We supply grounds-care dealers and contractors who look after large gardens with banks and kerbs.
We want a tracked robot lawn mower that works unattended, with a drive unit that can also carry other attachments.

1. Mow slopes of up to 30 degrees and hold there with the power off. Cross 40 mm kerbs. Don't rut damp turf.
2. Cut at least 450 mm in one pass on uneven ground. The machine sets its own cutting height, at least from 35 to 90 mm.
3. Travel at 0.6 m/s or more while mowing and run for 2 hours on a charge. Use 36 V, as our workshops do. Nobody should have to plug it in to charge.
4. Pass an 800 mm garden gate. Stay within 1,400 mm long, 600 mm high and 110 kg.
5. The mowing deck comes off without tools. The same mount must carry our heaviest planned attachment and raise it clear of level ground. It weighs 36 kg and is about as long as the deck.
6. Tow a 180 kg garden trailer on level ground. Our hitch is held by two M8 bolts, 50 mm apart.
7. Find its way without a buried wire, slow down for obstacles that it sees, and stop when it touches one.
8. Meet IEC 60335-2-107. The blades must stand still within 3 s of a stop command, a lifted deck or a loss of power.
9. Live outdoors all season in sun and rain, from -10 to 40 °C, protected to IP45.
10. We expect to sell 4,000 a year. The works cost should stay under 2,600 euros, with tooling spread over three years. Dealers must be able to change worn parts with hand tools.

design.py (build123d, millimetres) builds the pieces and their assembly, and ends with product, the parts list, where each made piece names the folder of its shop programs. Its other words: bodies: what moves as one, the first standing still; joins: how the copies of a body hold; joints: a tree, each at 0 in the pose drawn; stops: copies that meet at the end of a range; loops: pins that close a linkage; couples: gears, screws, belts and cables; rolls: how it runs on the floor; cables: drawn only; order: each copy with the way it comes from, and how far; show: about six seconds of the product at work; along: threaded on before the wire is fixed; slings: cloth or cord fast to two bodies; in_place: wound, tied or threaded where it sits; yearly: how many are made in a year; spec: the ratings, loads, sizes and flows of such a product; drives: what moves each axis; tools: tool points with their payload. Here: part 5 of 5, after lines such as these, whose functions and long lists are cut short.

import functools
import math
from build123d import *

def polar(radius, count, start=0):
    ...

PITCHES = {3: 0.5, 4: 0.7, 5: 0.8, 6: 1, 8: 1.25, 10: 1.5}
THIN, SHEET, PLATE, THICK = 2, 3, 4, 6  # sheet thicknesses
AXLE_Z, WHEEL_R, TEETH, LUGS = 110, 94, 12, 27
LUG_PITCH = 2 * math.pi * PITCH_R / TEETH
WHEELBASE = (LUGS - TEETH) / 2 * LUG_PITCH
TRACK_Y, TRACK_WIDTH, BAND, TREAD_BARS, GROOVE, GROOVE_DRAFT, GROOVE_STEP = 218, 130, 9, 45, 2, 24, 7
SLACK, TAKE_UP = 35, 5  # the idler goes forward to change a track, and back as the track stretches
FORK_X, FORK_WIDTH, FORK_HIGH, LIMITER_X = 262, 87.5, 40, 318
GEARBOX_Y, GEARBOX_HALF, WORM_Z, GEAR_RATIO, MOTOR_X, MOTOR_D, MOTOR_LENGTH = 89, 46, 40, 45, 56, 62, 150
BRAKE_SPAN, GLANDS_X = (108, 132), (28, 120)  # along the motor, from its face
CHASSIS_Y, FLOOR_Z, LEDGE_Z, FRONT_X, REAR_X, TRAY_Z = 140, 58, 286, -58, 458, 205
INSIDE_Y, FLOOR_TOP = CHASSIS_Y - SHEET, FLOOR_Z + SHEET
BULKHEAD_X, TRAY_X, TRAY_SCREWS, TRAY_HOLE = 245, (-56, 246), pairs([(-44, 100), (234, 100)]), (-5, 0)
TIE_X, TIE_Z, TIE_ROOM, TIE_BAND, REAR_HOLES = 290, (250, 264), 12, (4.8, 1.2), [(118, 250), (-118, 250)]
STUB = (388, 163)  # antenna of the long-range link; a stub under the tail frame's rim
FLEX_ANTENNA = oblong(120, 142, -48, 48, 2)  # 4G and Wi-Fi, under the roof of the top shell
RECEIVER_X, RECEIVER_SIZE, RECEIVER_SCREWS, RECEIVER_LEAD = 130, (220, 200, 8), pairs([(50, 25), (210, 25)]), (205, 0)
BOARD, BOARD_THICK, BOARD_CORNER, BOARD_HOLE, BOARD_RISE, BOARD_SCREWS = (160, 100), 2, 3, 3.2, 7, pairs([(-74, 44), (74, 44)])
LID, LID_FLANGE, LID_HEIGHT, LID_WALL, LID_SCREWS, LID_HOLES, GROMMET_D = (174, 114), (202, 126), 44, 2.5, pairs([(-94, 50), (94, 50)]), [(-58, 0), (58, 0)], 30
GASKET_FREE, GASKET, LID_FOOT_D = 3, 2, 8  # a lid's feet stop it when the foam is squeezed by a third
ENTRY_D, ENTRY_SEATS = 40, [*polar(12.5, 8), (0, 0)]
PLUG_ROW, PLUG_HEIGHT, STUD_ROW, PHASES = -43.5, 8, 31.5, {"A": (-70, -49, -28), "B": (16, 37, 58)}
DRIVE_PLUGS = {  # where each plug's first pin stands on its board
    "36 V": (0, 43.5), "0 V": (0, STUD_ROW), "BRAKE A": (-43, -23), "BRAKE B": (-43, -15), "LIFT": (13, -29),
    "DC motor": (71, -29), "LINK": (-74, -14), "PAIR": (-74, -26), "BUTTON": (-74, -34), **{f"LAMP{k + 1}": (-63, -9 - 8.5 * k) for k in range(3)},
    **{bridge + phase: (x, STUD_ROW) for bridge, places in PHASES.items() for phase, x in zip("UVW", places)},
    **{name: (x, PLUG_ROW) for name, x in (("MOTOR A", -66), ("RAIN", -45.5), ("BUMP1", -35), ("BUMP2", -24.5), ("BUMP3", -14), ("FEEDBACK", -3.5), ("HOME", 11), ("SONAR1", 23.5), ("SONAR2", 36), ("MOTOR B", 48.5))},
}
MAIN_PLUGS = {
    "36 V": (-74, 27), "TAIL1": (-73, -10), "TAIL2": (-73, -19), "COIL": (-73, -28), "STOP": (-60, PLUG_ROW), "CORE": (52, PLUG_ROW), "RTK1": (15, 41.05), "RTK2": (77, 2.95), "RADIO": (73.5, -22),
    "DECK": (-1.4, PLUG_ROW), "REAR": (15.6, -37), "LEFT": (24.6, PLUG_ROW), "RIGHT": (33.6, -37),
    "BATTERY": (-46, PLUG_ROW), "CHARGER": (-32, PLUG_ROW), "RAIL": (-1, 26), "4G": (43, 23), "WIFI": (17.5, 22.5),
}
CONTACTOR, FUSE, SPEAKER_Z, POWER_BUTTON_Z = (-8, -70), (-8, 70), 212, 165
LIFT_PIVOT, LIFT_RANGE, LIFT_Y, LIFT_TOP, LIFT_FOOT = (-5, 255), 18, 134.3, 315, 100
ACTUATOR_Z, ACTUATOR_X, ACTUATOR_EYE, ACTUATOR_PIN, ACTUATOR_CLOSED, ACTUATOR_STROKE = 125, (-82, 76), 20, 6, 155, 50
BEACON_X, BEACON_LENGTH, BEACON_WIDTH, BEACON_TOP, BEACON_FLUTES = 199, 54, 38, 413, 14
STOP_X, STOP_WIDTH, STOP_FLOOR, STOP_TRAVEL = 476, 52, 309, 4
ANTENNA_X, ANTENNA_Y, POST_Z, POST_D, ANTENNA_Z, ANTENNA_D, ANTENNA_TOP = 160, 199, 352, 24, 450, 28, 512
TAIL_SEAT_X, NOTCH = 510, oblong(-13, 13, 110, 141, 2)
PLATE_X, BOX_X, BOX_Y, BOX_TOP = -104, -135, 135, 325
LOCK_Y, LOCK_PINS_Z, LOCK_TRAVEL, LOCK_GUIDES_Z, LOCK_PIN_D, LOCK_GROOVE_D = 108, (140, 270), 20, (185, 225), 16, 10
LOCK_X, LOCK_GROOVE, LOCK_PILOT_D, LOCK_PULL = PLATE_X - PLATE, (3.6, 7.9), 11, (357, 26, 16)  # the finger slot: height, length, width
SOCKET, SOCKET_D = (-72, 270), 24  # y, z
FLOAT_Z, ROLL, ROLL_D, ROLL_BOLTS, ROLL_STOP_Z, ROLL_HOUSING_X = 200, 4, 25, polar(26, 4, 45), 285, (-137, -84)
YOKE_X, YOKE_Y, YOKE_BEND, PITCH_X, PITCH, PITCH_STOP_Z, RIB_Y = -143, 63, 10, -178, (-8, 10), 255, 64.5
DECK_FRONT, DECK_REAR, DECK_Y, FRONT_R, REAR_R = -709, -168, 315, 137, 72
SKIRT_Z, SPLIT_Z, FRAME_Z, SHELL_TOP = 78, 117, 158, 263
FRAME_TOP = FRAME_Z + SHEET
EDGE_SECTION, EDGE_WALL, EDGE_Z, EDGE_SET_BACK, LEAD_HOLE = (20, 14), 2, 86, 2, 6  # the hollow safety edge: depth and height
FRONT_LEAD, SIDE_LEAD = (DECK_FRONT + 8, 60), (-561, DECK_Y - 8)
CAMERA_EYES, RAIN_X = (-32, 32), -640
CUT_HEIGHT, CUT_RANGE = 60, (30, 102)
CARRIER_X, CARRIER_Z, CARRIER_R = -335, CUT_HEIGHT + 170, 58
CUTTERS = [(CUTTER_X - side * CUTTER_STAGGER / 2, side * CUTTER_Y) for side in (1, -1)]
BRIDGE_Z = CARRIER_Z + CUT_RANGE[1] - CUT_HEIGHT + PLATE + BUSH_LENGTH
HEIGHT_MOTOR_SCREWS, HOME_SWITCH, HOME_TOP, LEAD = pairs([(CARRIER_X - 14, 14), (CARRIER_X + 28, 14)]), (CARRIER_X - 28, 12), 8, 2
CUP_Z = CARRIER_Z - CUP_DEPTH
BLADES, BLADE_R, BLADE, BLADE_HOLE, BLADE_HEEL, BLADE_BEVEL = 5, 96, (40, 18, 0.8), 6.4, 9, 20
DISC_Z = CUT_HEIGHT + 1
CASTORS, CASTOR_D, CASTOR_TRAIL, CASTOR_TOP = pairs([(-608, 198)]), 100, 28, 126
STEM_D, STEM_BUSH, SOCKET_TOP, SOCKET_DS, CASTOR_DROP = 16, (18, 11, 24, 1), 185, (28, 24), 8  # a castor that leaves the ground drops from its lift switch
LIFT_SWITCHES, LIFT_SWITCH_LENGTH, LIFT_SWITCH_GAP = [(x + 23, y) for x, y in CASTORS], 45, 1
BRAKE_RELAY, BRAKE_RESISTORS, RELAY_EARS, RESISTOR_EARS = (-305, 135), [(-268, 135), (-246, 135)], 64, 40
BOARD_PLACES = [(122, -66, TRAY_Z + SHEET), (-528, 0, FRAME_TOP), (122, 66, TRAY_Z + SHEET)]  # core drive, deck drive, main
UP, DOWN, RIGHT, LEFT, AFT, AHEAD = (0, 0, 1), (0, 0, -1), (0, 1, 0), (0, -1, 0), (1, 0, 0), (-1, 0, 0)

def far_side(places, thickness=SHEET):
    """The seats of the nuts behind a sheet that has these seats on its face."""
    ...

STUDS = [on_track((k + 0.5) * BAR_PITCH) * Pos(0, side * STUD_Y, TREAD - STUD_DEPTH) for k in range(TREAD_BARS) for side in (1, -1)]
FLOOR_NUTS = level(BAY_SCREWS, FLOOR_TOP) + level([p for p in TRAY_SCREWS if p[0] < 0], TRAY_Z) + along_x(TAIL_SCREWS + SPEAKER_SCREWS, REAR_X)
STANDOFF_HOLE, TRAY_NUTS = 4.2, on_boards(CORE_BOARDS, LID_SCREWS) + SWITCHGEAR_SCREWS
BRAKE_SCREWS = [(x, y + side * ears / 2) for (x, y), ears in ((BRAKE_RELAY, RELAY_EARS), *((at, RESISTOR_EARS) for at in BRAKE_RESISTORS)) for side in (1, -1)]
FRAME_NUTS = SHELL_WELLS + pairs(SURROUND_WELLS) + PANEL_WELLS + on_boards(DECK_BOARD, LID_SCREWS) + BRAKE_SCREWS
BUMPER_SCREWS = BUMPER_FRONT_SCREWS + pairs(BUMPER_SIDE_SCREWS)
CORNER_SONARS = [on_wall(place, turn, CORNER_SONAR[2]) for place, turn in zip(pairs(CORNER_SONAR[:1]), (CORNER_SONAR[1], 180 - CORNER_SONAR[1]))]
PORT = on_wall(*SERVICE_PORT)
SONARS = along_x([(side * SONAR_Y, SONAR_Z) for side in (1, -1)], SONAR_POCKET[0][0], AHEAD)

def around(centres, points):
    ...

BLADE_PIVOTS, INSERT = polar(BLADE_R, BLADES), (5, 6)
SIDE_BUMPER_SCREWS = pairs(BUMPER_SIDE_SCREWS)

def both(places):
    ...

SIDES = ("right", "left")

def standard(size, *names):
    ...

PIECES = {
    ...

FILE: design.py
    **standard("TAPPING 4.2x32", "Pod boss screw", "Rail screw"),
    **standard("TAPPING 4.2x19", "Bumper screw"),
    **standard("DIN6799 4", "Actuator pin clip"),
    **standard("INSERT M4x6", "Blade insert"),
    **standard("MAGNET 8x3", "Door magnet"),
}


def each(name, count=1, lot=0):
    """The copies of a name, count at a time: lot 0 is the first so many (on the right side), lot 1 the next."""
    return [f"{name}-{lot * count + k + 1}" for k in range(count)]


def lot_of(lot, *names):
    """For each name, or (name, count), its copies in this lot."""
    return [copy for name in names for copy in (each(name, 1, lot) if isinstance(name, str) else each(*name, lot))]


def all_of(*names):
    return lot_of(0, *names)


def put(copies, way=UP, travel=30, **words):
    return {"put": [copies] if isinstance(copies, str) else copies, "from": list(way), "travel": travel, **words}


def led(copies, *moves):
    return {"put": [copies] if isinstance(copies, str) else copies, "path": [list(move) for move in moves]}


def first(*copies):
    return {"put": list(copies)}


def group(name, *steps):
    return {"group": name, "steps": list(steps)}


def hinge(name, base, at, axis, **words):
    return {"name": name, "type": "hinge", "on": base, "moves": words.pop("moves", name), "at": list(at), "axis": list(axis), **words}


def slide(name, base, at, axis, travel, **words):
    return {**hinge(name, base, at, axis, **words), "type": "slide", "range": list(travel)}


BODIES = {
    "core": ["Floor pan-1"],
    "actuator": ["Lift actuator-1"],
    "actuator rod": ["Lift actuator rod-1"],
    "stop button": all_of("Stop plunger", "Stop bracket", "Stop bracket screw", "Stop cap", ("Stop cap screw", 2)),
    "tail door": ["Tail door-1", *each("Door magnet", 2, 1)],
    "lift frame": all_of("Lift frame", ("Lift lug", 2), ("Pivot bush", 2), ("Locating pin", 4), ("Locating pin nut", 4), "Actuator pin", "Actuator pin clip"),
    "coupling": all_of("Coupling plate", "Coupling box", ("Coupling box nut", 3), "Box grommet", ("Tab guide screw", 4), ("Tab wave washer", 2), "Module socket", "Module socket nut", "Module plug", "Coupling cover",
                       "Module handle", ("Handle spacer", 2), ("Handle screw", 2), "Roll housing", ("Roll housing bolt", 4), ("Roll housing nut", 4), ("Roll bush", 2), "Roll stop", "Neck boot", "Boot strip", ("Boot screw", 3)),
    "yoke": all_of("Float yoke", "Roll shaft", "Roll circlip", "Roll nut with thread lock", ("Float pin", 2), ("Pivot circlip", 4)),
    "deck": all_of("Deck frame", ("Deck rib", 2), "Neck plate", ("Deck frame nut", len(FRAME_NUTS)), ("Neck plate nut", 3), "Pan", ("Castor socket", 2), "Castor beam", ("Castor bush", 4),
                   ("Lift switch", 2), ("Lift switch nut", 2), "Blade brake relay", ("Blade brake resistor", 2), ("Blade brake screw", len(BRAKE_SCREWS)), "Rear guard", "Front comb",
                   "Height motor", ("Height motor screw", 4), ("Guide rod", 2), ("Guide rod screw with thread lock", 4),
                   ("Stop sleeve", 2), ("Cup wiper", 2), "Bridge", "Home switch", ("Home switch nut", 2), "Main shell", ("Main shell screw", 2), ("Skid", 2), ("Skid spacer", 6), ("Skid screw", 6), ("Skid nut", 6),
                   "Right surround", "Left surround", ("Surround washer", 4), ("Surround screw", 4), "Cable entry C", "Cable entry D",
                   "Front panel", ("Front panel screw", 2), "Front window", "Front camera", "Rain sensor", "Right headlamp lens", "Left headlamp lens", "Right headlamp LEDs", "Left headlamp LEDs", "Hood", "Front trim",
                   ("Hood screw", 4), ("Trim screw", 2), ("Ultrasonic sensor", 4), ("Sensor bezel", 2), "Service flap", "Front bumper", "Right bumper", "Left bumper", "Front safety edge", ("Side safety edge", 2),
                   ("Bumper washer", len(SIDE_BUMPER_SCREWS)), ("Bumper screw", len(BUMPER_SCREWS)))
            + lot_of(1, ("Pivot bush", 2), "Boot strip", ("Boot screw", 3), ("Board standoff", 4), "Gap pad", "Drive board", ("Board screw", 4), "Lid gasket", "Board lid", ("Lid screw", 4)),
    "lead screw": ["Lead screw-1"],
    "carrier": all_of("Carrier", ("Linear bush", 2), ("Linear bush screw", 8), "Lead nut", ("Lead nut screw", 2), ("Motor cup", 2), ("Cup screw", 8), ("Cutting motor", 2), ("Cutting motor screw", 8)),
}
JOINTS = [
    hinge("lift", "core", (LIFT_PIVOT[0], 0, LIFT_PIVOT[1]), RIGHT, moves="lift frame", range=[0, LIFT_RANGE]),
    hinge("actuator swing", "core", (ACTUATOR_X[1], 0, ACTUATOR_Z), RIGHT, moves="actuator", range=[-1, 10]),
    slide("actuator stroke", "actuator", (ACTUATOR_X[0], 0, ACTUATOR_Z), AHEAD, (-2, ACTUATOR_STROKE - 3), moves="actuator rod"),
    slide("stop button", "core", (STOP_X, 0, STOP_FLOOR), DOWN, (0, STOP_TRAVEL), holds_by=all_of("Stop switch", "Stop plunger")),
    slide("tail door", "core", (TAIL_SEAT_X, 0, POWER_BUTTON_Z), AFT, (0, 30), loose=True, holds_by=["Door magnet-1", "Door magnet-3"]),
    slide("module", "lift frame", (PLATE_X, 0, FLOAT_Z), AHEAD, (0, 60), moves="coupling", comes_out=True, after={f"{side} lock": LOCK_TRAVEL for side in SIDES}),
    # Roll and pitch follow the ground at any lift; over a flat floor they have their whole range only with the deck raised
    hinge("deck roll", "coupling", (YOKE_X, 0, FLOAT_Z), AFT, moves="yoke", range=[-ROLL, ROLL], holds_by="load", after={"lift": 10}),
    hinge("deck pitch", "yoke", (PITCH_X, 0, FLOAT_Z), RIGHT, moves="deck", range=list(PITCH), holds_by="load", after={"lift": 10}),
    slide("cutting height", "deck", (CARRIER_X, 0, CARRIER_Z), UP, [end - CUT_HEIGHT for end in CUT_RANGE], moves="carrier"),
    hinge("lead screw", "deck", (CARRIER_X, 0, FRAME_TOP), UP),
]
STOPS = [
    *({"joint": "deck roll", "at": end, "between": all_of("Float yoke", "Roll stop")} for end in (-ROLL, ROLL)),
    *({"joint": "deck pitch", "at": end, "between": ["Deck rib-1", "Float pin-2"]} for end in PITCH),
    {"joint": "cutting height", "at": CUT_RANGE[0] - CUT_HEIGHT, "between": all_of("Carrier", "Stop sleeve")},
    {"joint": "cutting height", "at": CUT_RANGE[1] - CUT_HEIGHT, "between": all_of("Linear bush", "Bridge")},
]
COUPLES = [{"follows": "lead screw", "drive": "cutting height", "ratio": -360 / LEAD, "between": all_of("Lead screw", "Lead nut"), "unit": True}]
# Lift: 1500 N, and a quarter more for seconds, on a lever that falls from 130 to 116 mm. The lift and the height hold by their self-locking screws
# Tracks: 1.27 N m x 45 x 0.6, against 30 N m of weight and 3 of rolling on 35 degrees; 12 lugs a turn give 0.67 m/s, and 0.2 m/s once the sonars or cameras see an obstacle.
# The worms run backward, so each motor has a brake that its springs apply: 1.3 N m x 45 = 58 N m at the sprocket.
# Discs: a relay's break contacts short two phases of each motor through 1 ohm; the speed falls with a time constant of 0.4 s, and they stand within 2 s.
DRIVES = [
    {"joint": "lift", "by": all_of("Lift actuator", "Lift actuator rod"), "rated": 174, "peak": 215, "speed": 3, "brake": True},
    {"joint": "cutting height", "by": all_of("Height motor", "Lead screw"), "rated": 400, "peak": 800, "speed": 4, "brake": True},
]
CLINCHED = {"Floor pan": len(FLOOR_NUTS), "Bulkhead": 2, "Tray": len(TRAY_NUTS), "Coupling box": 3, "Deck frame": len(FRAME_NUTS), "Neck plate": 3}
JOINS = [
    *(["Floor pan-1", copy, "weld"] for copy in all_of("Right chassis side", "Left chassis side", "Bulkhead", "Tow guard", "Hitch plate", ("Floor lug", 2), ("Strap eye", 2))),
    *(["Bulkhead-1", copy, "weld"] for copy in each("Floor lug", 2)), ["Tow guard-1", "Hitch plate-1", "weld"], ["Coupling box-1", "Roll stop-1", "weld"],
    *([f"{sheet}-1", nut, "press"] for sheet, count in CLINCHED.items() for nut in each(f"{sheet} nut", count)),
    *(["Lift frame-1", copy, "weld"] for copy in each("Lift lug", 2)),
    *(["Lift frame-1", copy, "press"] for copy in each("Pivot bush", 2)),
    *(["Roll housing-1", copy, "press"] for copy in each("Roll bush", 2)),
    *([plate, copy, "press"] for lot, plate in enumerate(all_of("Tray", "Deck frame", "Tray")) for copy in each("Board standoff", 4, lot)),  # self-clinching like the nuts: the sheet flows into a groove
    *([plate, pad, "glue"] for plate, pad in zip(all_of("Tray", "Deck frame", "Tray"), each("Gap pad", 3))),
    *([f"Board lid-{k // 2 + 1}", f"Cable entry {letter}-1", "snap"] for k, letter in enumerate("ABCDEF")),
    ["Tray-1", "Tray grommet-1", "snap"], ["Coupling box-1", "Box grommet-1", "snap"], ["Main shell-1", "Service flap-1", "snap"],
    *([copy, "Battery strap-1", "tie"] for copy in all_of("Battery", ("Strap eye", 2))), ["Deck frame-1", "Castor beam-1", "weld"],
    ["Battery-1", "Battery plug-1", "press"], ["Module socket-1", "Module plug-1", "press"],  # both plugs are pushed home by hand and latch inside
    *([f"{a}-1", f"{b}-1", "glue"] for a, b in (("Top shell", "Beacon lens"), ("Beacon lens", "Beacon LEDs"), ("Tail frame", "Rear window"), ("Rear window", "Rear camera"), ("Front panel", "Front window"),
                                                ("Front window", "Front camera"), ("Front panel", "Rain sensor"), ("Top shell", "Hatch tape"), ("Top shell", "Flex antenna"))),
    *([bumper, strip, "glue"] for bumper, strip in zip(all_of("Front bumper", "Right bumper", "Left bumper"), all_of("Front safety edge", ("Side safety edge", 2)))),
]
SIDE_STEPS, DRIVE_STEPS, TRACK_STEPS, CUTTER_STEPS = [], [], [], []

for lot, side in enumerate(SIDES):
    Side, sign, mine = side.capitalize(), 1 - 2 * lot, functools.partial(lot_of, lot)
    out, inward, y = (0, sign, 0), (0, -sign, 0), sign * TRACK_Y
    keys, clips, nuts, idlers, sleeves = mine(("Key", 2)), mine(("Shaft circlip", 2)), mine(("Frame nut", 4)), mine(("Idler half", 2)), mine(("Idler sleeve", 3))
    side_nuts, castor_bushes = mine(("Chassis side nut", 6)), each("Castor bush", 4)[lot::2]
    bearings, idler_bearings = (list(zip(mine((f"{name} bearing 2RS outer ring", 2)), mine((f"{name} bearing 2RS inner ring", 2)))) for name in ("Shaft", "Idler"))
    BODIES |= {
        f"{side} sprocket": mine("Drive shaft", "Gearbox wheel", ("Shaft bearing 2RS inner ring", 2), "Sprocket hub", "Sprocket", ("Sprocket sleeve", 4), ("Sprocket bolt", 4), ("Sprocket nut", 4),
                                 "Axle cap", ("Axle cap screw with thread lock", 2)) + keys + clips,
        f"{side} motor": mine("Track motor rotor", "Gearbox worm"),
        f"{side} tensioner": mine("Tension fork", "Fork nut", "Idler axle", ("Idler bearing 2RS inner ring", 2), "Axle washer", "Axle nut", "Limiter screw") + sleeves,
        f"{side} tension screw": mine("Tension screw", "Tension collar nut"),
        f"{side} idler": mine("Idler hub", ("Idler bearing 2RS outer ring", 2)) + idlers,
        f"{side} lock": mine("Locking tab"),
        f"{side} disc": mine("Cutting motor rotor", "Disc hub", "Hub set screw with thread lock", "Hub screw with thread lock", "Cutting disc", ("Disc screw with thread lock", 4), ("Blade insert", BLADES), ("Blade screw", BLADES)),
        **{f"{side} blade {k + 1}": [blade] for k, blade in enumerate(mine(("Blade", BLADES)))},
        f"{side} castor stem": mine("Castor stem", "Castor circlip"),
        f"{side} castor": mine("Castor fork"),
        f"{side} castor wheel": mine("Castor wheel"),
    }
    JOINTS += [
        hinge(f"{side} track", "core", (0, y, AXLE_Z), LEFT, moves=f"{side} sprocket"),
        hinge(f"{side} motor", "core", (MOTOR_X, sign * GEARBOX_Y, AXLE_Z + WORM_Z), AFT),
        slide(f"{side} tensioner", "core", (WHEELBASE, y, AXLE_Z), AFT, (-SLACK, TAKE_UP), holds_by=mine("Axle washer", "Outer beam")),
        hinge(f"{side} tension screw", f"{side} tensioner", (FORK_X, y, AXLE_Z), AFT, range=[360 * end / PITCHES[8] for end in (-SLACK, TAKE_UP)]),
        hinge(f"{side} idler", f"{side} tensioner", (WHEELBASE, y, AXLE_Z), LEFT),
        slide(f"{side} lock", "coupling", (LOCK_X, sign * LOCK_Y, FLOAT_Z), UP, (0, LOCK_TRAVEL), holds_by=mine("Tab wave washer", "Locking tab")),
        hinge(f"{side} disc", "carrier", (*CUTTERS[lot], DISC_Z), UP),
        *(hinge(f"{side} blade {k + 1}", f"{side} disc", (*pivot, CUT_HEIGHT), UP, slack=True) for k, pivot in enumerate(around([CUTTERS[lot]], BLADE_PIVOTS))),
        slide(f"{side} castor drop", "deck", (*CASTORS[lot], FRAME_Z), DOWN, (0, CASTOR_DROP), moves=f"{side} castor stem", holds_by="load", after={"lift": 10}),
        hinge(f"{side} castor", f"{side} castor stem", (*CASTORS[lot], CASTOR_TOP), UP),
        hinge(f"{side} castor wheel", f"{side} castor", (CASTORS[lot][0] + CASTOR_TRAIL, CASTORS[lot][1], CASTOR_D / 2), LEFT),
    ]
    STOPS += [{"joint": f"{side} lock", "at": end, "between": mine("Locking tab", ("Tab guide screw", 2))[:2]} for end in (0, LOCK_TRAVEL)]
    STOPS += [{"joint": f"{side} tensioner", "at": end, "between": mine("Limiter screw", "Outer beam")} for end in (-SLACK, TAKE_UP)]
    STOPS += [{"joint": f"{side} castor drop", "at": end, "between": [*mine(name), bush]} for end, name, bush in zip((0, CASTOR_DROP), ("Castor stem", "Castor circlip"), castor_bushes)]
    COUPLES += [
        {"follows": f"{side} motor", "drive": f"{side} track", "ratio": GEAR_RATIO, "between": mine("Gearbox worm", "Gearbox wheel"), "unit": True},
        {"follows": f"{side} idler", "drive": f"{side} track", "between": [idlers[0], *mine("Sprocket")], "belt": mine("Track")[0]},
        {"follows": f"{side} tensioner", "drive": f"{side} tension screw", "ratio": PITCHES[8] / 360, "between": [mine(("Track post", 2))[1], *mine("Tension screw")]},
    ]
    DRIVES += [
        {"joint": f"{side} track", "by": mine("Track motor", "Track motor rotor"), "rated": 34, "peak": 72, "speed": 400, "brake": True},
        {"joint": f"{side} disc", "by": mine("Cutting motor", "Cutting motor rotor"), "rated": 0.47, "peak": 1.9, "speed": 18000},
    ]
    JOINS += [
        [f"{Side} chassis side-1", *mine("Carrying tube"), "weld"], [f"{Side} chassis side-1", "Bulkhead-1", "weld"], [*idlers, "weld"],
        *([f"{Side} chassis side-1", nut, "weld"] for nut in nuts), *([f"{Side} chassis side-1", nut, "press"] for nut in side_nuts),
        *([*mine("Outer beam"), nut, "press"] for nut in mine(("Outer beam nut", 4))), [*mine("Tension fork", "Fork nut"), "press"],
        [*mine("Tension screw", "Tension collar nut"), "glue"],  # locked for good: a spanner on this nut, through the beam's rear window, turns the screw
        ["Floor pan-1", *mine("Rear wall grommet"), "snap"], [f"{Side} chassis side-1", *mine("Cable tie"), "tie"],
        *([plate, *mine("Deck rib"), "weld"] for plate in all_of("Deck frame", "Neck plate")), *([plate, *mine("Castor socket"), "weld"] for plate in all_of("Deck frame", "Castor beam")),
        *([*mine("Castor socket"), bush, "press"] for bush in castor_bushes), [*mine("Castor stem", "Castor circlip"), "snap"],
        ["Rear guard-1", *mine("Skid"), "weld"], *([*mine("Skid"), nut, "press"] for nut in mine(("Skid nut", 3))),
        ["Tail frame-1", *mine("Peg grommet"), "snap"], ["Tail cover-1", *mine("Peg grommet"), "press"], [*mine("Track cord", "Track"), "overmould"],
        [*mine("Bearing housing", "Shaft seal"), "press"], [*mine("Outer beam", "Outer bush"), "press"], [*mine("Deck rib"), f"Pivot bush-{lot + 3}", "press"],
        *([*mine("Bearing housing"), outer, "press"] for outer, _ in bearings), *([*mine("Drive shaft"), inner, "press"] for _, inner in bearings),
        *([*mine("Idler hub"), copy, "press"] for copy in idlers + [outer for outer, _ in idler_bearings]),
        *([*mine("Drive shaft"), clip, "snap"] for clip in clips), *([*mine("Cutting disc"), insert, "press"] for insert in mine(("Blade insert", BLADES))),  # the knurled inserts are melted in
        *([shell, f"{Side} {lens_name}-1", "glue"] for shell, lens_name in (("Top shell-1", "light strip"), ("Tail frame-1", "tail lens"), ("Front panel-1", "headlamp lens"), (f"{Side} pod-1", "pod window"))),
        *([f"{Side} {a}-1", f"{Side} {b}-1", "glue"] for a, b in (("light strip", "strip LEDs"), ("tail lens", "tail LEDs"), ("headlamp lens", "headlamp LEDs"), ("pod window", "camera"))),
        *([*mine("Track"), stud, "press"] for stud in mine(("Track stud", len(STUDS)))),
        ["Top shell-1", *mine("Rivet nut"), "press"],  # riveted: its collar folds behind the wall
        ["Hood-1", *mine("Ultrasonic sensor"), "glue"], ["Deck frame-1", *mine("Cup wiper"), "glue"], [*mine("Actuator pin", "Actuator pin clip"), "snap"],
        ["Tail frame-1", f"Door magnet-{lot + 1}", "glue"], ["Tail door-1", f"Door magnet-{lot + 3}", "glue"],
        ["Main shell-1", *mine("Sensor bezel"), "glue"], ["Main shell-1", f"Ultrasonic sensor-{lot + 3}", "glue"],
        *([pin, clip, "snap"] for pin, clip in zip(each("Float pin", 2), mine(("Pivot circlip", 2)))),
    ]
    SIDE_STEPS += [group(f"{side} chassis side", first(f"{Side} chassis side-1"), put(nuts + side_nuts[:3], inward, 10), put(side_nuts[3:], DOWN, 10)), put(f"@{side} chassis side", out)]
    DRIVE_STEPS += [
        group(f"{side} gear motor", first(*mine("Track gearbox", "Gearbox wheel", "Gearbox worm")), put(mine("Track motor", "Track motor rotor"), AFT, 40), put(mine(("Track motor screw", 4)), AFT)),
        led(f"@{side} gear motor", (15, 0, 0), (0, -3 * sign, 0), (0, 0, 260)),
        put(mine("Guard plate"), out),
        group(f"{side} drive shaft", first(*mine("Bearing housing")), *(put(list(rings), inward, 40) for rings in bearings[::-1]), put(mine("Drive shaft"), out, 130), put(mine("Shaft seal"), out, 110),
              put(clips[0], inward, 90), put(keys, (0, 0, sign), 15)),
        put(f"@{side} drive shaft", out, 100), put(mine(("Housing screw", 4)), out),
    ]
    TRACK_STEPS += [
        group(f"{side} idler", first(*mine("Idler hub")), put(idlers[0], out), put(idlers[1], inward), put(list(idler_bearings[0]), inward), put(sleeves[1], out), put(list(idler_bearings[1]), out),
              put(sleeves[0], inward), put(sleeves[2], out)),
        group(f"{side} track frame", first(*mine("Inner beam")), put(mine(("Track post", 2)), out), put(mine(("Inner post screw with thread lock", 4)), inward),
              group(f"{side} fork", first(*mine("Tension fork")), put(mine("Fork nut"), inward, 10), put(mine("Tension screw"), AFT, 80), put(mine("Tension collar nut"), AHEAD, 75)), put(f"@{side} fork", AFT, 180),
              put(f"@{side} idler", AFT, 130), put(mine("Idler axle"), inward, 115)),
        put(mine(("Frame spacer", 4)), out), put(f"@{side} track frame", out, 110), put(mine(("Frame bolt with thread lock", 4)), out, 60),
        group(f"{side} sprocket", first(*mine("Sprocket hub")), put(mine("Sprocket"), out), put(mine(("Sprocket sleeve", 4)), out), put(mine(("Sprocket bolt", 4)), out), put(mine(("Sprocket nut", 4)), inward)),
        put(f"@{side} sprocket", out, 90), put(clips[1], out, 40),
        group(f"{side} outer beam", first(*mine("Outer beam")), put(mine(("Outer beam nut", 4)), inward, 10), put(mine("Outer bush"), out), put(mine(("Cover standoff", 4)), out)),
        put(f"@{side} outer beam", out, 40), put(mine(("Outer post screw with thread lock", 4), "Limiter screw", "Axle cap", "Axle washer"), out), put(mine(("Axle cap screw with thread lock", 2), "Axle nut"), out),
    ]
    CUTTER_STEPS += [
        put(mine("Disc hub"), DOWN), put(mine("Hub set screw with thread lock"), AFT, 20), put(mine("Hub screw with thread lock"), DOWN),
        group(f"{side} disc", first(*mine("Cutting disc")), put(mine(("Blade insert", BLADES)), DOWN), put(mine(("Blade", BLADES)), DOWN), put(mine(("Blade screw", BLADES)), DOWN)),
        put(f"@{side} disc", DOWN), put(mine(("Disc screw with thread lock", 4)), DOWN),
    ]
JOINS += [["Roll shaft-1", "Roll circlip-1", "snap"]]


def outward(name, count=1, travel=30, way=1):
    """A step on the right side, then one on the left."""
    return [put(each(name, count, lot), (0, way * (1 - 2 * lot), 0), travel) for lot in (0, 1)]


def board_steps(lot, board):
    return [put(each("Gap pad", 1, lot)), put(board), put(each("Board screw", 4, lot)), put(each("Lid gasket", 1, lot)),
            group(f"lid {lot + 1}", first(*each("Board lid", 1, lot)), put([f"Cable entry {letter}-1" for letter in "ABCDEF"[2 * lot:2 * lot + 2]])), put(f"@lid {lot + 1}", UP, 50), put(each("Lid screw", 4, lot))]


def clinched(sheet):
    return group(sheet, first(f"{sheet}-1"), put(each(f"{sheet} nut", CLINCHED[sheet]), DOWN, 10))


def pod_steps(lot, side):
    Side, inward = side.capitalize(), (0, 2 * lot - 1, 0)
    return [group(f"{side} pod", first(f"{Side} pod-1"), led(f"{Side} pod window-1", [8 * v for v in inward], (0, 0, -60)), led(f"{Side} camera-1", [14 * v for v in inward], (0, 0, -60)),
                  put(each("Antenna post", 1, lot)), put(each("Antenna post nut", 1, lot), DOWN, 90), put(each("Antenna", 1, lot))), put(f"@{side} pod", UP, 80)]


CORE_STEPS = [
    first("Floor pan-1"), *(put(nut, Plane(seat).z_dir, 10) for nut, seat in zip(each("Floor pan nut", len(FLOOR_NUTS)), far_side(FLOOR_NUTS))),
    clinched("Bulkhead"), put("@Bulkhead"), put(all_of(("Floor lug", 2), ("Strap eye", 2))), *SIDE_STEPS, put("Hitch plate-1", AFT), put("Tow guard-1", AFT), put(each("Carrying tube", 2), DOWN),
    put(each("Rear wall grommet", 2), AFT), {"put": each("Cable tie", 2), "in_place": "tied"}, put("Charging receiver-1", DOWN), put(each("Receiver screw", 4)),
    led(all_of("Lift actuator", "Lift actuator rod"), (0, 0, 12), (-170, 0, 0)), put("Actuator pin-2", RIGHT, 40), put("Actuator pin clip-2", UP, 20),
    *DRIVE_STEPS,
    put("Battery bay-1", UP, 240), put(each("Battery bay screw", 4)),
    group("tray", first("Tray-1"), put(each("Tray nut", CLINCHED["Tray"]) + each("Board standoff", 4) + each("Board standoff", 4, 2), DOWN), put("Tray grommet-1"), *board_steps(0, "Drive board-1"), *board_steps(2, "Main board-1"),
          put(all_of("Contactor", "Fuse holder")), put(each("Switchgear screw", 4))),
    put("@tray", UP, 100), put(each("Tray screw", 4)),
    group("lift frame", first("Lift frame-1"), put(each("Lift lug", 2), AFT), *outward("Pivot bush"), *outward("Lift sleeve"), put(each("Locating pin", 4), AHEAD), put(each("Locating pin nut", 4), AFT)),
    led("@lift frame", (0, 0, 25), (-100, 0, 0)), *outward("Lift bolt"), *outward("Lift washer", 1, 20, -1), *outward("Lift nut", 1, 20, -1), put("Actuator pin-1", RIGHT, 40), put("Actuator pin clip-1", UP, 20),
    put("Right fairing-1", RIGHT), put("Left fairing-1", LEFT), *outward("Fairing screw", 3),
    put("Speaker-1", AFT), put(each("Speaker screw", 2), AFT),
    group("tail", first("Tail frame-1"), put(all_of("Right tail lens", "Left tail lens", "Rear window"), AHEAD, 140), put(all_of("Right tail LEDs", "Left tail LEDs", "Rear camera"), AHEAD, 140),
          put(all_of("Power button", ("Door magnet", 2), ("Peg grommet", 2)), AFT, 50), put("Power button nut-1", AHEAD)),
    put("@tail", AFT, 130), put(each("Tail screw", 4), AFT, 90), put("Tail cover-1", AFT),
    group("door", first("Tail door-1"), put(each("Door magnet", 2, 1), AHEAD)), put("@door", AFT),
    put(all_of("Right rail", "Left rail"), UP, 50), put(each("Rail screw", 4), DOWN),
    *(step for lot, side in enumerate(SIDES) for step in pod_steps(lot, side)), put(each("Pod screw", 2), UP, 80), put(each("Pod boss screw", 2), DOWN, 35), put("Stub antenna-1"), put("Stub antenna nut-1", DOWN, 10),
    group("top", first("Top shell-1"), *outward("Rivet nut"), put(all_of("Right light strip", "Left light strip", "Beacon lens", "Flex antenna"), DOWN, 130), put(all_of("Right strip LEDs", "Left strip LEDs", "Beacon LEDs"), DOWN, 130),
          put(all_of("Stop switch", "Stop plunger"), UP, 100), put("Stop switch nut-1", DOWN, 50), put("Stop bracket-1", UP, 50), put("Stop bracket screw-1", UP, 50),
          put(all_of("Stop cap", "Hatch tape"), UP, 50), put(each("Stop cap screw", 2), AFT)),
    put("@top", UP, 130), put(each("Top shell screw", 4), UP, 60),
    *TRACK_STEPS,
    # A track is a closed band, moulded round its cord, studded beforehand and lifted over its wheels with the idler slack
    *({"put": each(name, 2), "in_place": "wound"} for name in ("Track cord", "Track")), *(put(each("Track stud", 2, lot), Plane(at).z_dir, 10) for lot, at in enumerate(both(STUDS[::2]))),
    *outward("Side cover"), *outward("Side cover screw", 4),
]
MODULE_STEPS = [
    first("Deck frame-1"), put(each("Deck frame nut", len(FRAME_NUTS)) + each("Board standoff", 4, 1), DOWN), put(each("Deck rib", 2)), clinched("Neck plate"), put("@Neck plate"),
    put(each("Castor socket", 2), DOWN, 40), put("Castor beam-1", DOWN), put(each("Castor bush", 2), DOWN), put(each("Castor bush", 2, 1)),
    put("Pivot bush-3", LEFT, 15), put("Pivot bush-4", RIGHT, 15), put(each("Cup wiper", 2)), put("Pan-1", DOWN, 90),
    *(put(lot_of(lot, "Castor stem", "Castor fork", "Castor wheel"), DOWN, 130) for lot in (0, 1)), put(each("Castor circlip", 2)), put(each("Lift switch", 2), UP, 50), put(each("Lift switch nut", 2)),
    put(all_of("Blade brake relay", ("Blade brake resistor", 2))), put(each("Blade brake screw", len(BRAKE_SCREWS))),
    put(all_of("Height motor", "Lead screw")), put(each("Height motor screw", 4), DOWN), put(each("Guide rod", 2)), put(each("Guide rod screw with thread lock", 2), DOWN), put(each("Stop sleeve", 2), UP, 180),
    group("carrier", first("Carrier-1"), put(all_of(("Linear bush", 2), "Lead nut")), put(all_of(("Linear bush screw", 8), ("Lead nut screw", 2))),
          *(step for lot in (0, 1) for step in (
              group(f"cup {lot + 1}", first(*each("Motor cup", 1, lot)), put(lot_of(lot, "Cutting motor", "Cutting motor rotor"), UP, 160), put(each("Cutting motor screw", 4, lot), DOWN)),
              put(f"@cup {lot + 1}", DOWN))), put(each("Cup screw", 8), DOWN)),
    put("@carrier", UP, 260), group("bridge", first("Bridge-1"), put("Home switch-1", UP, 70), put("Home switch nut-1"), put("Home switch nut-2", DOWN, 60)),
    put("@bridge", UP, 70), put(each("Guide rod screw with thread lock", 2, 1)), *CUTTER_STEPS, *board_steps(1, "Drive board-2"),
    group("guard", *(group(f"{side} skid", first(*each("Skid", 1, lot)), put(each("Skid nut", 3, lot), DOWN, 10)) for lot, side in enumerate(SIDES)), first("Rear guard-1"), put("@right skid", RIGHT, 60), put("@left skid", LEFT, 60)),
    put(each("Skid spacer", 6), DOWN), put("@guard", DOWN, 150), put(each("Skid screw", 6)),
    group("coupling", first("Coupling plate-1"), put(each("Locking tab", 2), AHEAD), put(each("Tab wave washer", 2), AHEAD), put(each("Tab guide screw", 4), AHEAD), put("Module socket-1", AFT), put("Module socket nut-1", AHEAD),
          group("roll bearing", first("Roll housing-1"), put("Roll bush-1", AHEAD), put("Roll bush-2", AFT)), put("@roll bearing", AHEAD, 40),
          group("box", first("Coupling box-1"), put(each("Coupling box nut", 3), DOWN, 10), put("Roll stop-1", AHEAD, 40), put("Box grommet-1", AHEAD)), put("@box", AHEAD),
          put(each("Roll housing bolt", 4), AHEAD, 45), put(each("Roll housing nut", 4), AFT),
          put("Roll shaft-1", AHEAD, 70), put("Roll circlip-1", AFT), put("Float yoke-1", AHEAD), put("Roll nut with thread lock-1", AHEAD)),
    put("@coupling", AFT, 60), put(each("Float pin", 2), RIGHT, 150), *outward("Pivot circlip", 2, 10),
    group("main shell", first("Main shell-1"), put("Front trim-1"), put(each("Trim screw", 2), DOWN), put("Service flap-1", Plane(PORT).z_dir),
          *(put(copy, Plane(seat).z_dir) for lot, seat in enumerate(CORNER_SONARS) for copy in (f"Ultrasonic sensor-{lot + 3}", f"Sensor bezel-{lot + 1}"))),
    put("@main shell", UP, 240), put(each("Main shell screw", 2), UP, 110),
    put(all_of("Right surround", "Left surround"), UP, 100), put(each("Surround washer", 4), UP, 90), put(each("Surround screw", 4), UP, 90),
    group("front panel", first("Front panel-1"), put(all_of("Front window", "Right headlamp lens", "Left headlamp lens"), AFT, 8), put("Front camera-1", AFT, 14),
          led(all_of("Right headlamp LEDs", "Left headlamp LEDs"), (2, 0, 0), (0, 0, -60)), put("Rain sensor-1")),
    put("@front panel", UP, 120), put(each("Front panel screw", 2), UP, 100),
    put("Neck boot-1", UP, 160), put(each("Boot strip", 2)), put(each("Boot screw", 6)), put("Coupling cover-1", UP, 110), put(each("Handle spacer", 2)), put("Module handle-1"), put(each("Handle screw", 2), DOWN, 20),
    group("hood", first("Hood-1"), put(each("Ultrasonic sensor", 2), AHEAD)), put("@hood", UP, 130), put(each("Hood screw", 4), UP, 70),
    put(all_of("Front bumper", "Right bumper", "Left bumper"), DOWN, 90), put(all_of("Front comb", ("Bumper washer", len(SIDE_BUMPER_SCREWS))), DOWN), put(each("Bumper screw", len(BUMPER_SCREWS)), DOWN),
    put(all_of("Front safety edge", ("Side safety edge", 2)), DOWN),
]


def cable(d, *stations, finish="black rubber"):
    """A cable through stations (body, point) or (body, point, direction)."""
    points, through = [Vector(station[1]) for station in stations], []
    for k, (body, point, *way) in enumerate(stations):
        chords = [(b - a).normalized() for a, b in zip(points, points[1:])][max(k - 1, 0):k + 1]
        through.append([body, list(point), list(Vector(way[0]) if way else (chords[0] + chords[-1]).normalized())])
    return {"d": d, "finish": finish, "through": through}


def run(body, *points):
    """Stations on one body; each is (x, y, z) or (x, y, z, direction)."""
    return [(body, point[:3], *point[3:]) for point in points]


def backward(stations):
    return [(body, point, *(tuple(-v for v in direction) for direction in way)) for body, point, *way in reversed(stations)]


def riser(board, plug, hole, seat):
    """From a plug on a board, over its capacitors and up through one of the lid's two entries; under the lid the cores have no sheath."""
    base, knee = Vector(BOARD_PLACES[board]), 10
    start = base + Vector(*(MAIN_PLUGS if board == 2 else DRIVE_PLUGS)[plug], BOARD_RISE + BOARD_THICK + PLUG_HEIGHT)
    mouth = base + Vector(*LID_HOLES[hole]) + Vector(*ENTRY_SEATS[seat], GASKET + LID_HEIGHT - 4)
    flat = Vector(mouth.X - start.X, mouth.Y - start.Y)
    way = flat.normalized()
    bend = [(*(point - Vector(UP) * knee), tuple(way)) for point, room in ((mouth - flat + way * knee, 3), (mouth - way * knee, 2)) if flat.length > room * knee]
    return run("deck" if board == 1 else "core", (*start, UP), *bend, (*mouth, UP), (mouth.X, mouth.Y, mouth.Z + 7, UP))


def fanned(board, hole, seat, *plugs):
    """The further cores of a cable, from their plugs to where they join its sheath under the lid."""
    return [cable(3, *riser(board, plug, hole, seat)[:-1]) for plug in plugs]


def motor_lead(d, board, bridge, hole, seat, *rest):
    """Three phases, with the Hall sensors' and the encoder's cores."""
    return [cable(d, *riser(board, f"{bridge}V", hole, seat), *rest), *fanned(board, hole, seat, f"{bridge}U", f"{bridge}W", f"MOTOR {bridge}")]

def to_tail(side, lane, *rest):
    """Through the cable tie, past the battery and through a grommet in the rear wall; lane: which quarter of the bundle."""
    (u, v), (y, z), tie = polar(4, 4, 45)[lane], REAR_HOLES[0], (INSIDE_Y - TIE_ROOM / 2, sum(TIE_Z) / 2)
    held = [(x, side * (tie[0] + u), tie[1] + v, AFT) for x in (TIE_X - 5, TIE_X + 5)]
    return run("core", (250, side * (116 + u), 274 + v), *held, (420, side * (y + 4 + u), z + v), *((x, side * (y + u), z + v, AFT) for x in (REAR_X - 6, REAR_X + 3)), *rest)


def main_to_tail(plug, seat, side, lane, *rest):
    return riser(2, plug, 1, seat) + run("core", (212, 60 + 30 * side, 290)) + to_tail(side, lane, *rest)


def to_pod(plug, seat, side, z, *rest):
    return riser(2, plug, 0, seat) + run("core", (85, 66 + 20 * side, 290), (112 + 4 * side, side * 118, z, (0, side, 0)), (112 + 4 * side, side * 156, z, (0, side, 0)), *rest)


def to_module(rise):
    """A loop that lets the plug come 120 mm out of the core with the module."""
    return run("core", (44, -22, 292 + rise, LEFT), (20, -60, 292 + rise, AHEAD)) + run("coupling", (*PLUG_END, AHEAD))


def through_tray(u, v, *rest):
    x, y = TRAY_HOLE[0] + u, TRAY_HOLE[1] + v
    return run("core", (x, y, TRAY_Z + 30, DOWN), (x, y, TRAY_Z - 3, DOWN), *rest)


def to_bumper(plug, seat, lead, outward, *rest):
    (x, y), (u, v) = lead, outward
    under, end = ((x + u * reach, y + v * reach) for reach in (9, 18))
    return riser(1, plug, 0, seat) + run("deck", *rest, (x, y, SPLIT_Z, DOWN), (x, y, SKIRT_Z + 5, DOWN), (*under, SKIRT_Z - 4, (u, v, 0)), (*end, EDGE_Z - EDGE_SECTION[1] / 2, (u, v, 2)))


def behind(seat):
    """Where a lead enters an ultrasonic sensor."""
    return (*(seat * Pos(0, 0, -16)).position, tuple(Plane(seat).z_dir))


# Supply rails:
#   36 V from the battery (38.4 Ah, 80 A peak) to the fuse holder; all returns meet on its negative busbar. Its gauge and thermistor go to the main board (BATTERY).
#   36 V, 3 A through the 5 A fuse to the main board, which makes 12 V (tail lamps, contactor coil), 5 V (computer, cameras, speaker) and 3.3 V (receivers, antennas).
#   36 V motor rail through the 70 A fuse and the contactor to the core's drive board, and back through the 40 A fuse and the module plug to the deck's.
#     The phases carry 28 A at peak to each track motor and 17 A to each cutting motor, the lift 3 A and the height 1 A. Each board's shunts hold what it draws
#     from the rail to 30 A, so the peak torques are there at low speed, and the battery gives 63 A at most.
#     Before the contactor closes, the main board charges the rail's 2640 uF through a relay and 22 ohm (RAIL); the same lead shows a contact that has not opened.
#   42 V, 14 A from the charging receiver through the 20 A fuse; the main board enables it and reads its current (CHARGER).
#   12 V SAFE through the stop switch's first contact: it feeds the coils of the contactor and the precharge relay, and goes with the CAN link to both drive boards.
#     Without it their timers shut the bridges off and their brake outputs (BRAKE A and B, 36 V, 0.2 A each) open, whatever the program does: the two track
#     brakes close, and the deck's relay falls and shorts the cutting motors. The switch's second contact is read by the main board; the computer stays on.
# Each drive board has two three-phase bridges with Hall and encoder inputs (track or cutting motors), one H-bridge (lift actuator or height motor), 12 V lamp outputs and sensor inputs; CAN links it to the main board.
# The deck's board stops the discs when a safety edge is pressed (BUMP) or a castor drops from its lift switch (LIFT).
# Leads are keyed by series and pin count: JST ZH for lamps, XH for coils, the stop switch and 12 V sensors, VH for the lift and height motors, PH for the rest
# The core's drive board leaves the plugs of the deck's sensors free. The two ultrasonic sensors of a side share one plug. The 4G and Wi-Fi leads go to the flex antenna.
FUSE_TOP, CONTACTOR_TOP, PLUG_END, RED = TRAY_Z + SHEET + 26, TRAY_Z + SHEET + 56, (PLATE_X + 48, *SOCKET), "red rubber"
SIDED, MIDDLE = ((1, 1), (-1, 2)), 8  # side, and the number of its plug; the middle seat of an entry
CABLES = [
    cable(8, *run("core", (279, -65, 320, AHEAD), (170, -5, 315), (45, 55, 296), (-4, 56, FUSE_TOP, DOWN)), finish=RED),
    cable(8, *run("core", (279, -75, 320, AHEAD), (166, -14, 318), (38, 50, 308), (-16, 64, FUSE_TOP, DOWN))),
    cable(8, *run("core", (-4, 70, FUSE_TOP, UP), (-8, 30, 290, LEFT), (-8, -32, 292, LEFT), (-8, -60, CONTACTOR_TOP, DOWN)), finish=RED),
    cable(7, *run("core", (-8, -80, CONTACTOR_TOP, UP), (22, -73, 296, AFT)), *backward(riser(0, "36 V", 0, MIDDLE)), finish=RED),
    cable(7, *run("core", (-16, 74, FUSE_TOP, UP), (-14, 40, 302), (18, -40, 304)), *backward(riser(0, "0 V", 0, 4))),
    cable(4, *run("core", (-4, 84, FUSE_TOP, UP), (26, 75, 280, AFT)), *backward(riser(2, "36 V", 0, MIDDLE)), finish=RED),
    cable(4, *run("core", (-16, 84, FUSE_TOP, UP), (22, 82, 284, AFT)), *backward(riser(2, "36 V", 0, 3))),
    cable(4, *riser(2, "COIL", 1, MIDDLE), *run("core", (150, 20, 285), (60, -20, 280), (30, -52, 250), (12, -70, 236, AHEAD))),
    *fanned(2, 1, MIDDLE, "RAIL"), cable(3, *run("core", (150, 20, 285), (70, -24, 290), (24, -84, 288), (-8, -80, CONTACTOR_TOP, DOWN))),
    cable(4, *riser(2, "BATTERY", 0, 2), *run("core", (110, 60, 300), (200, -10, 326), (279, -70, 327, AFT))),
    cable(3, *riser(2, "CHARGER", 0, 6), *run("core", (34, 26, 276)), *through_tray(-1, 0, (22, 0, 168), (150, -3, 156), (202, -4, 100, DOWN), (RECEIVER_LEAD[0] - 3, -4, FLOOR_Z + 10, DOWN))),
    *(cable(2, *riser(2, plug, 1, seat), *run("core", (160, 40 + y, 330), (FLEX_ANTENNA[1][0] - 6, y, 397.5, UP))) for plug, seat, y in (("4G", 2, 8), ("WIFI", 6, -8))),
    cable(4, *riser(2, "CORE", 1, 7), *run("core", (188, 0, 285, LEFT)), *backward(riser(0, "LINK", 1, 1))),
    cable(7, *run("core", (-8, -80, CONTACTOR_TOP, UP), (-16, -45, 304, RIGHT), (-24, 25, 300, RIGHT), (-26, 72, FUSE_TOP, DOWN)), finish=RED),
    cable(7, *run("core", (-26, 56, FUSE_TOP, UP), (8, 30, 284)), *to_module(0), finish=RED),
    cable(7, *run("core", (-16, 55, FUSE_TOP, UP), (12, 28, 290)), *to_module(8)),
    cable(5, *riser(2, "DECK", 0, 4), *run("core", (48, 36, 292)), *to_module(15)),  # CAN and the front camera's link
    cable(6, *run("core", (8, 62, FUSE_TOP, UP), (0, 34, 264, LEFT)), *through_tray(-6, 6, (20, 8, 172), (150, 4, 160), (205, 0, 100, DOWN), (*RECEIVER_LEAD, FLOOR_Z + 10, DOWN))),
    *(lead for side, bridge in ((1, "B"), (-1, "A")) for lead in motor_lead(
        7, 0, bridge, 0, 4 - side, *run("core", (28, -35 + 4 * side, 282)), *through_tray(5, 5 * side, (28, side * 16, 178), (62, side * 32, 180), (84, side * 60, 184, (0, side, 0)), (84, side * 82, 184, (0, side, 0))))),
    *(cable(3, *riser(0, f"BRAKE {bridge}", 0, 4 - 2 * side), *run("core", (24, -30 + 10 * side, 288)), *through_tray(
        0, 10 * side, (22, side * 20, 188), (140, side * 40, 188), *((MOTOR_X + GLANDS_X[1], side * y, 184, (0, side, 0)) for y in (66, 82)))) for side, bridge in ((1, "B"), (-1, "A"))),
    cable(5, *riser(0, "DC motor", 0, 1), *run("core", (30, -28, 276)), *through_tray(-6, -6, (18, -4, 178)), *run("actuator", (47, 0, ACTUATOR_Z + 22, DOWN))), *fanned(0, 0, 1, "FEEDBACK"),
    *(cable(3, *to_pod(f"RTK{k}", 0 if side > 0 else 7, side, 296, (128, side * 194, 304), (ANTENNA_X, side * ANTENNA_Y, 334, UP), (ANTENNA_X, side * ANTENNA_Y, ANTENNA_Z + 11, UP))) for side, k in SIDED),
    *(cable(4, *to_pod(plug, seat, side, 291, (102, side * 223.3, 300, (0, side, 0)))) for plug, seat, side in (("RIGHT", 1, 1), ("LEFT", 5, -1))),
    *(cable(3, *riser(0, f"LAMP{k}", 0, 0 if side > 0 else 7), *run("core", (70, side * 60 - 30, 310), (55, side * 118, 335), (55, side * 135, 360, UP))) for side, k in SIDED),  # light strips
    cable(3, *riser(0, "LAMP3", 1, MIDDLE), *run("core", (190, -30, 340), (BEACON_X, 0, 385, UP), (BEACON_X, 0, BEACON_TOP - 7, UP))),
    cable(4, *main_to_tail("STOP", 0, 1, 2, (477, 102, 262), (STOP_X, 60, 275, LEFT), (STOP_X, 7, 275, LEFT))),
    cable(4, *main_to_tail("REAR", 1, 1, 1, (482, 102, 270), (490, 50, 281), (500, 20, 286, AFT), (516, 20, 289, AFT))),
    cable(3, *main_to_tail("TAIL1", 3, 1, 0, (473, 134, 266), (471.7, 160, 270.4, RIGHT))),
    cable(3, *main_to_tail("RADIO", 4, 1, 3, (474, 132, 254), (452, 156, 266), (402, STUB[1], 266, AHEAD), (*STUB, LEDGE_Z - 8, UP))),
    cable(3, *main_to_tail("TAIL2", 5, -1, 0, (473, -134, 266), (471.7, -160, 270.4, LEFT))),
    cable(3, *riser(0, "PAIR", 1, 0), *run("core", (216, -86, 288)), *to_tail(-1, 1, (476, -100, 265), (476, -55, 264), (468, -10, 254), (466, 0, SPEAKER_Z + 25, DOWN))),
    cable(3, *riser(0, "BUTTON", 1, 7), *run("core", (214, -94, 284)), *to_tail(-1, 2, (476, -104, 228), (476, -55, 200), (472, -20, 178), (486, 0, POWER_BUTTON_Z, AFT))),
    cable(9, *run("coupling", (PLATE_X - 20, *SOCKET, AHEAD), (BOX_X - 2, *SOCKET, AHEAD)), *run("deck", (-175, -86, 272), (-260, -88, 296, AHEAD), (-400, -80, 296), (-462, -14, 262)), *backward(riser(1, "36 V", 1, MIDDLE))),
    *fanned(1, 1, MIDDLE, "0 V", "LINK"),
    cable(7, *riser(1, "BRAKE B", 0, 2), *run("deck", (-570, 60, 238), (-520, 160, 215), (-488, 196, 190), (-420, 200, 176, AFT), (-345, 196, 176), (BRAKE_RELAY[0] - 17, 150, 176, AFT))),
    *fanned(1, 0, 2, "AU", "AV", "BU", "BV"),  # the relay's coil, and two phases of each cutting motor
    *(cable(3, *run("deck", (BRAKE_RELAY[0] + 8, y + v, FRAME_TOP + 28, UP), ((BRAKE_RELAY[0] + 8 + x) / 2, y + v, FRAME_TOP + 42 + 6 * k, AFT), (x, y + v, FRAME_TOP + 14, DOWN)))
      for k, (x, y) in enumerate(BRAKE_RESISTORS) for v in (4 * k - 10, 10 - 4 * k)),
    *(cable(3, *riser(1, "LIFT", 0, 6)[-k:], *run("deck", (-578, side * 50 - 6, 230), (x, side * 150, 205), (x, y, CASTOR_TOP + LIFT_SWITCH_GAP + LIFT_SWITCH_LENGTH, DOWN)))
      for k, (side, (x, y)) in enumerate(zip((1, -1), LIFT_SWITCHES))),  # one lead that forks over the lid
    *(lead for (x, y), bridge, seat in zip(CUTTERS, "BA", (1, 7)) for lead in motor_lead(
        6, 1, bridge, 1, seat, *run("deck", (-460, y / 6, 270), (x - 40, y * 0.7, 312)), *run("carrier", (x, y, CARRIER_Z + 30, DOWN), (x, y, CUP_Z + 96, DOWN)))),
    cable(5, *riser(1, "DC motor", 1, 0), *run("deck", (-440, 0, 230, AFT), (-422, 0, 205, DOWN), (-400, 0, 178, AFT), (CARRIER_X - 20, 0, 178, AFT))), *fanned(1, 1, 0, "FEEDBACK"),
    cable(3, *riser(1, "HOME", 1, 4), *run("deck", (-465, 6, 300), (-410, 12, 352), (-378, 12, 358, AFT), (*HOME_SWITCH, BRIDGE_Z + HOME_TOP, DOWN))),
    *(cable(3, *riser(1, f"SONAR{k}", 1, 4 - 2 * side), *run("deck", (-466, side * 50, 270), (-458, side * 112, 296), behind(SONARS[k - 1]))) for side, k in SIDED),
    *(cable(3, *riser(1, f"SONAR{k}", 1, 4 - side), *run("deck", (-490, side * 32, 232), (-560, side * 110, 215), (-580, side * 222, 188), behind(CORNER_SONARS[k - 1]))) for side, k in SIDED),
    *(cable(3, *riser(1, f"LAMP{k}", 0, 4 - side), *run("deck", (-612, side * 27, 226), (-640, side * 66, 196), (-659, side * 75, 184, AHEAD))) for side, k in SIDED),  # headlamps
    cable(4, *riser(1, "PAIR", 0, 4), *run("deck", (-618, 8, 228, AHEAD), (-648.6, 20, 222, AHEAD))),  # front camera
    cable(3, *riser(1, "RAIN", 0, MIDDLE), *run("deck", (-605, -6, 224, AHEAD), (-628, -4, 222, AHEAD), (RAIN_X, 0, 242, UP))),
    cable(3, *to_bumper("BUMP3", 0, FRONT_LEAD, (-1, 0), (-600, 40, 226), (-640, 60, 200), (-662.5, 60, 160, DOWN), (-672, 60, 138), (-690, 60, 130))),
    *(cable(3, *to_bumper(f"BUMP{k}", 1 if side > 0 else 7, (SIDE_LEAD[0], side * SIDE_LEAD[1]), (0, side), (-570, side * 40, 226), (-561, side * 150, 205), (-561, side * 268, 186), (-561, side * 288, 160, DOWN), (-561, side * 293, 140)))
      for side, k in SIDED),
]

product = {
    "name": "Tracked modular robot lawn mower",
    "yearly": 4000,
    "pieces": PIECES,
    "bodies": BODIES,
    "joins": JOINS,
    "joints": JOINTS,
    "stops": STOPS,
    "loops": [{"between": ["actuator rod", "lift frame"], "at": [ACTUATOR_X[0], 0, ACTUATOR_Z], "axis": list(RIGHT)}],
    "couples": COUPLES,
    "slings": [["Neck boot-1", "coupling", "deck"]],
    "drives": DRIVES,
    # The discs carry no load; the lift's payload is what the heaviest module (36 kg) weighs more than this deck
    "tools": [*({"on": disc, "at": [*at, CUT_HEIGHT], "payload_kg": 0} for disc, at in zip(each("Cutting disc", 2), CUTTERS)), {"on": "Deck frame-1", "at": [(DECK_FRONT + DECK_REAR) / 2, 0, FRAME_Z], "payload_kg": 8}],
    "cables": CABLES,
    "rolls": {"along": list(AHEAD), "wheels": [[f"{side} castor wheel", f"Castor wheel-{lot + 1}"] for lot, side in enumerate(SIDES)]},
    "order": [*MODULE_STEPS, put("Module plug-1", AFT), group("core", *CORE_STEPS), put("@core", AFT, 120, aside={tab: [0, 0, LOCK_TRAVEL] for tab in each("Locking tab", 2)}),
              put("Battery-1", UP, 330), {"put": ["Battery strap-1"], "in_place": "tied"}, put("Battery plug-1", UP, 90), put("Hatch-1", UP, 60), *outward("Hatch screw")],
    "show": [
        {"move": {"cutting height": CUT_RANGE[0] - CUT_HEIGHT}, "seconds": 1},
        {"move": {"roll": TEETH * LUG_PITCH, "right track": 360, "left track": 360, "right disc": 1800, "left disc": -1800}, "seconds": 2.5, "steady": True},
        {"move": {"cutting height": CUT_RANGE[1] - CUT_HEIGHT, "lift": LIFT_RANGE}, "seconds": 1.5},
        {"move": {"right track": 540, "left track": 180, "lift": 0}, "seconds": 1.5},
    ],
    "spec": {"size": [1270, 686, 512], "grams": 96000, "volts": 36, "ip": 45, "run_hours": 2},
}
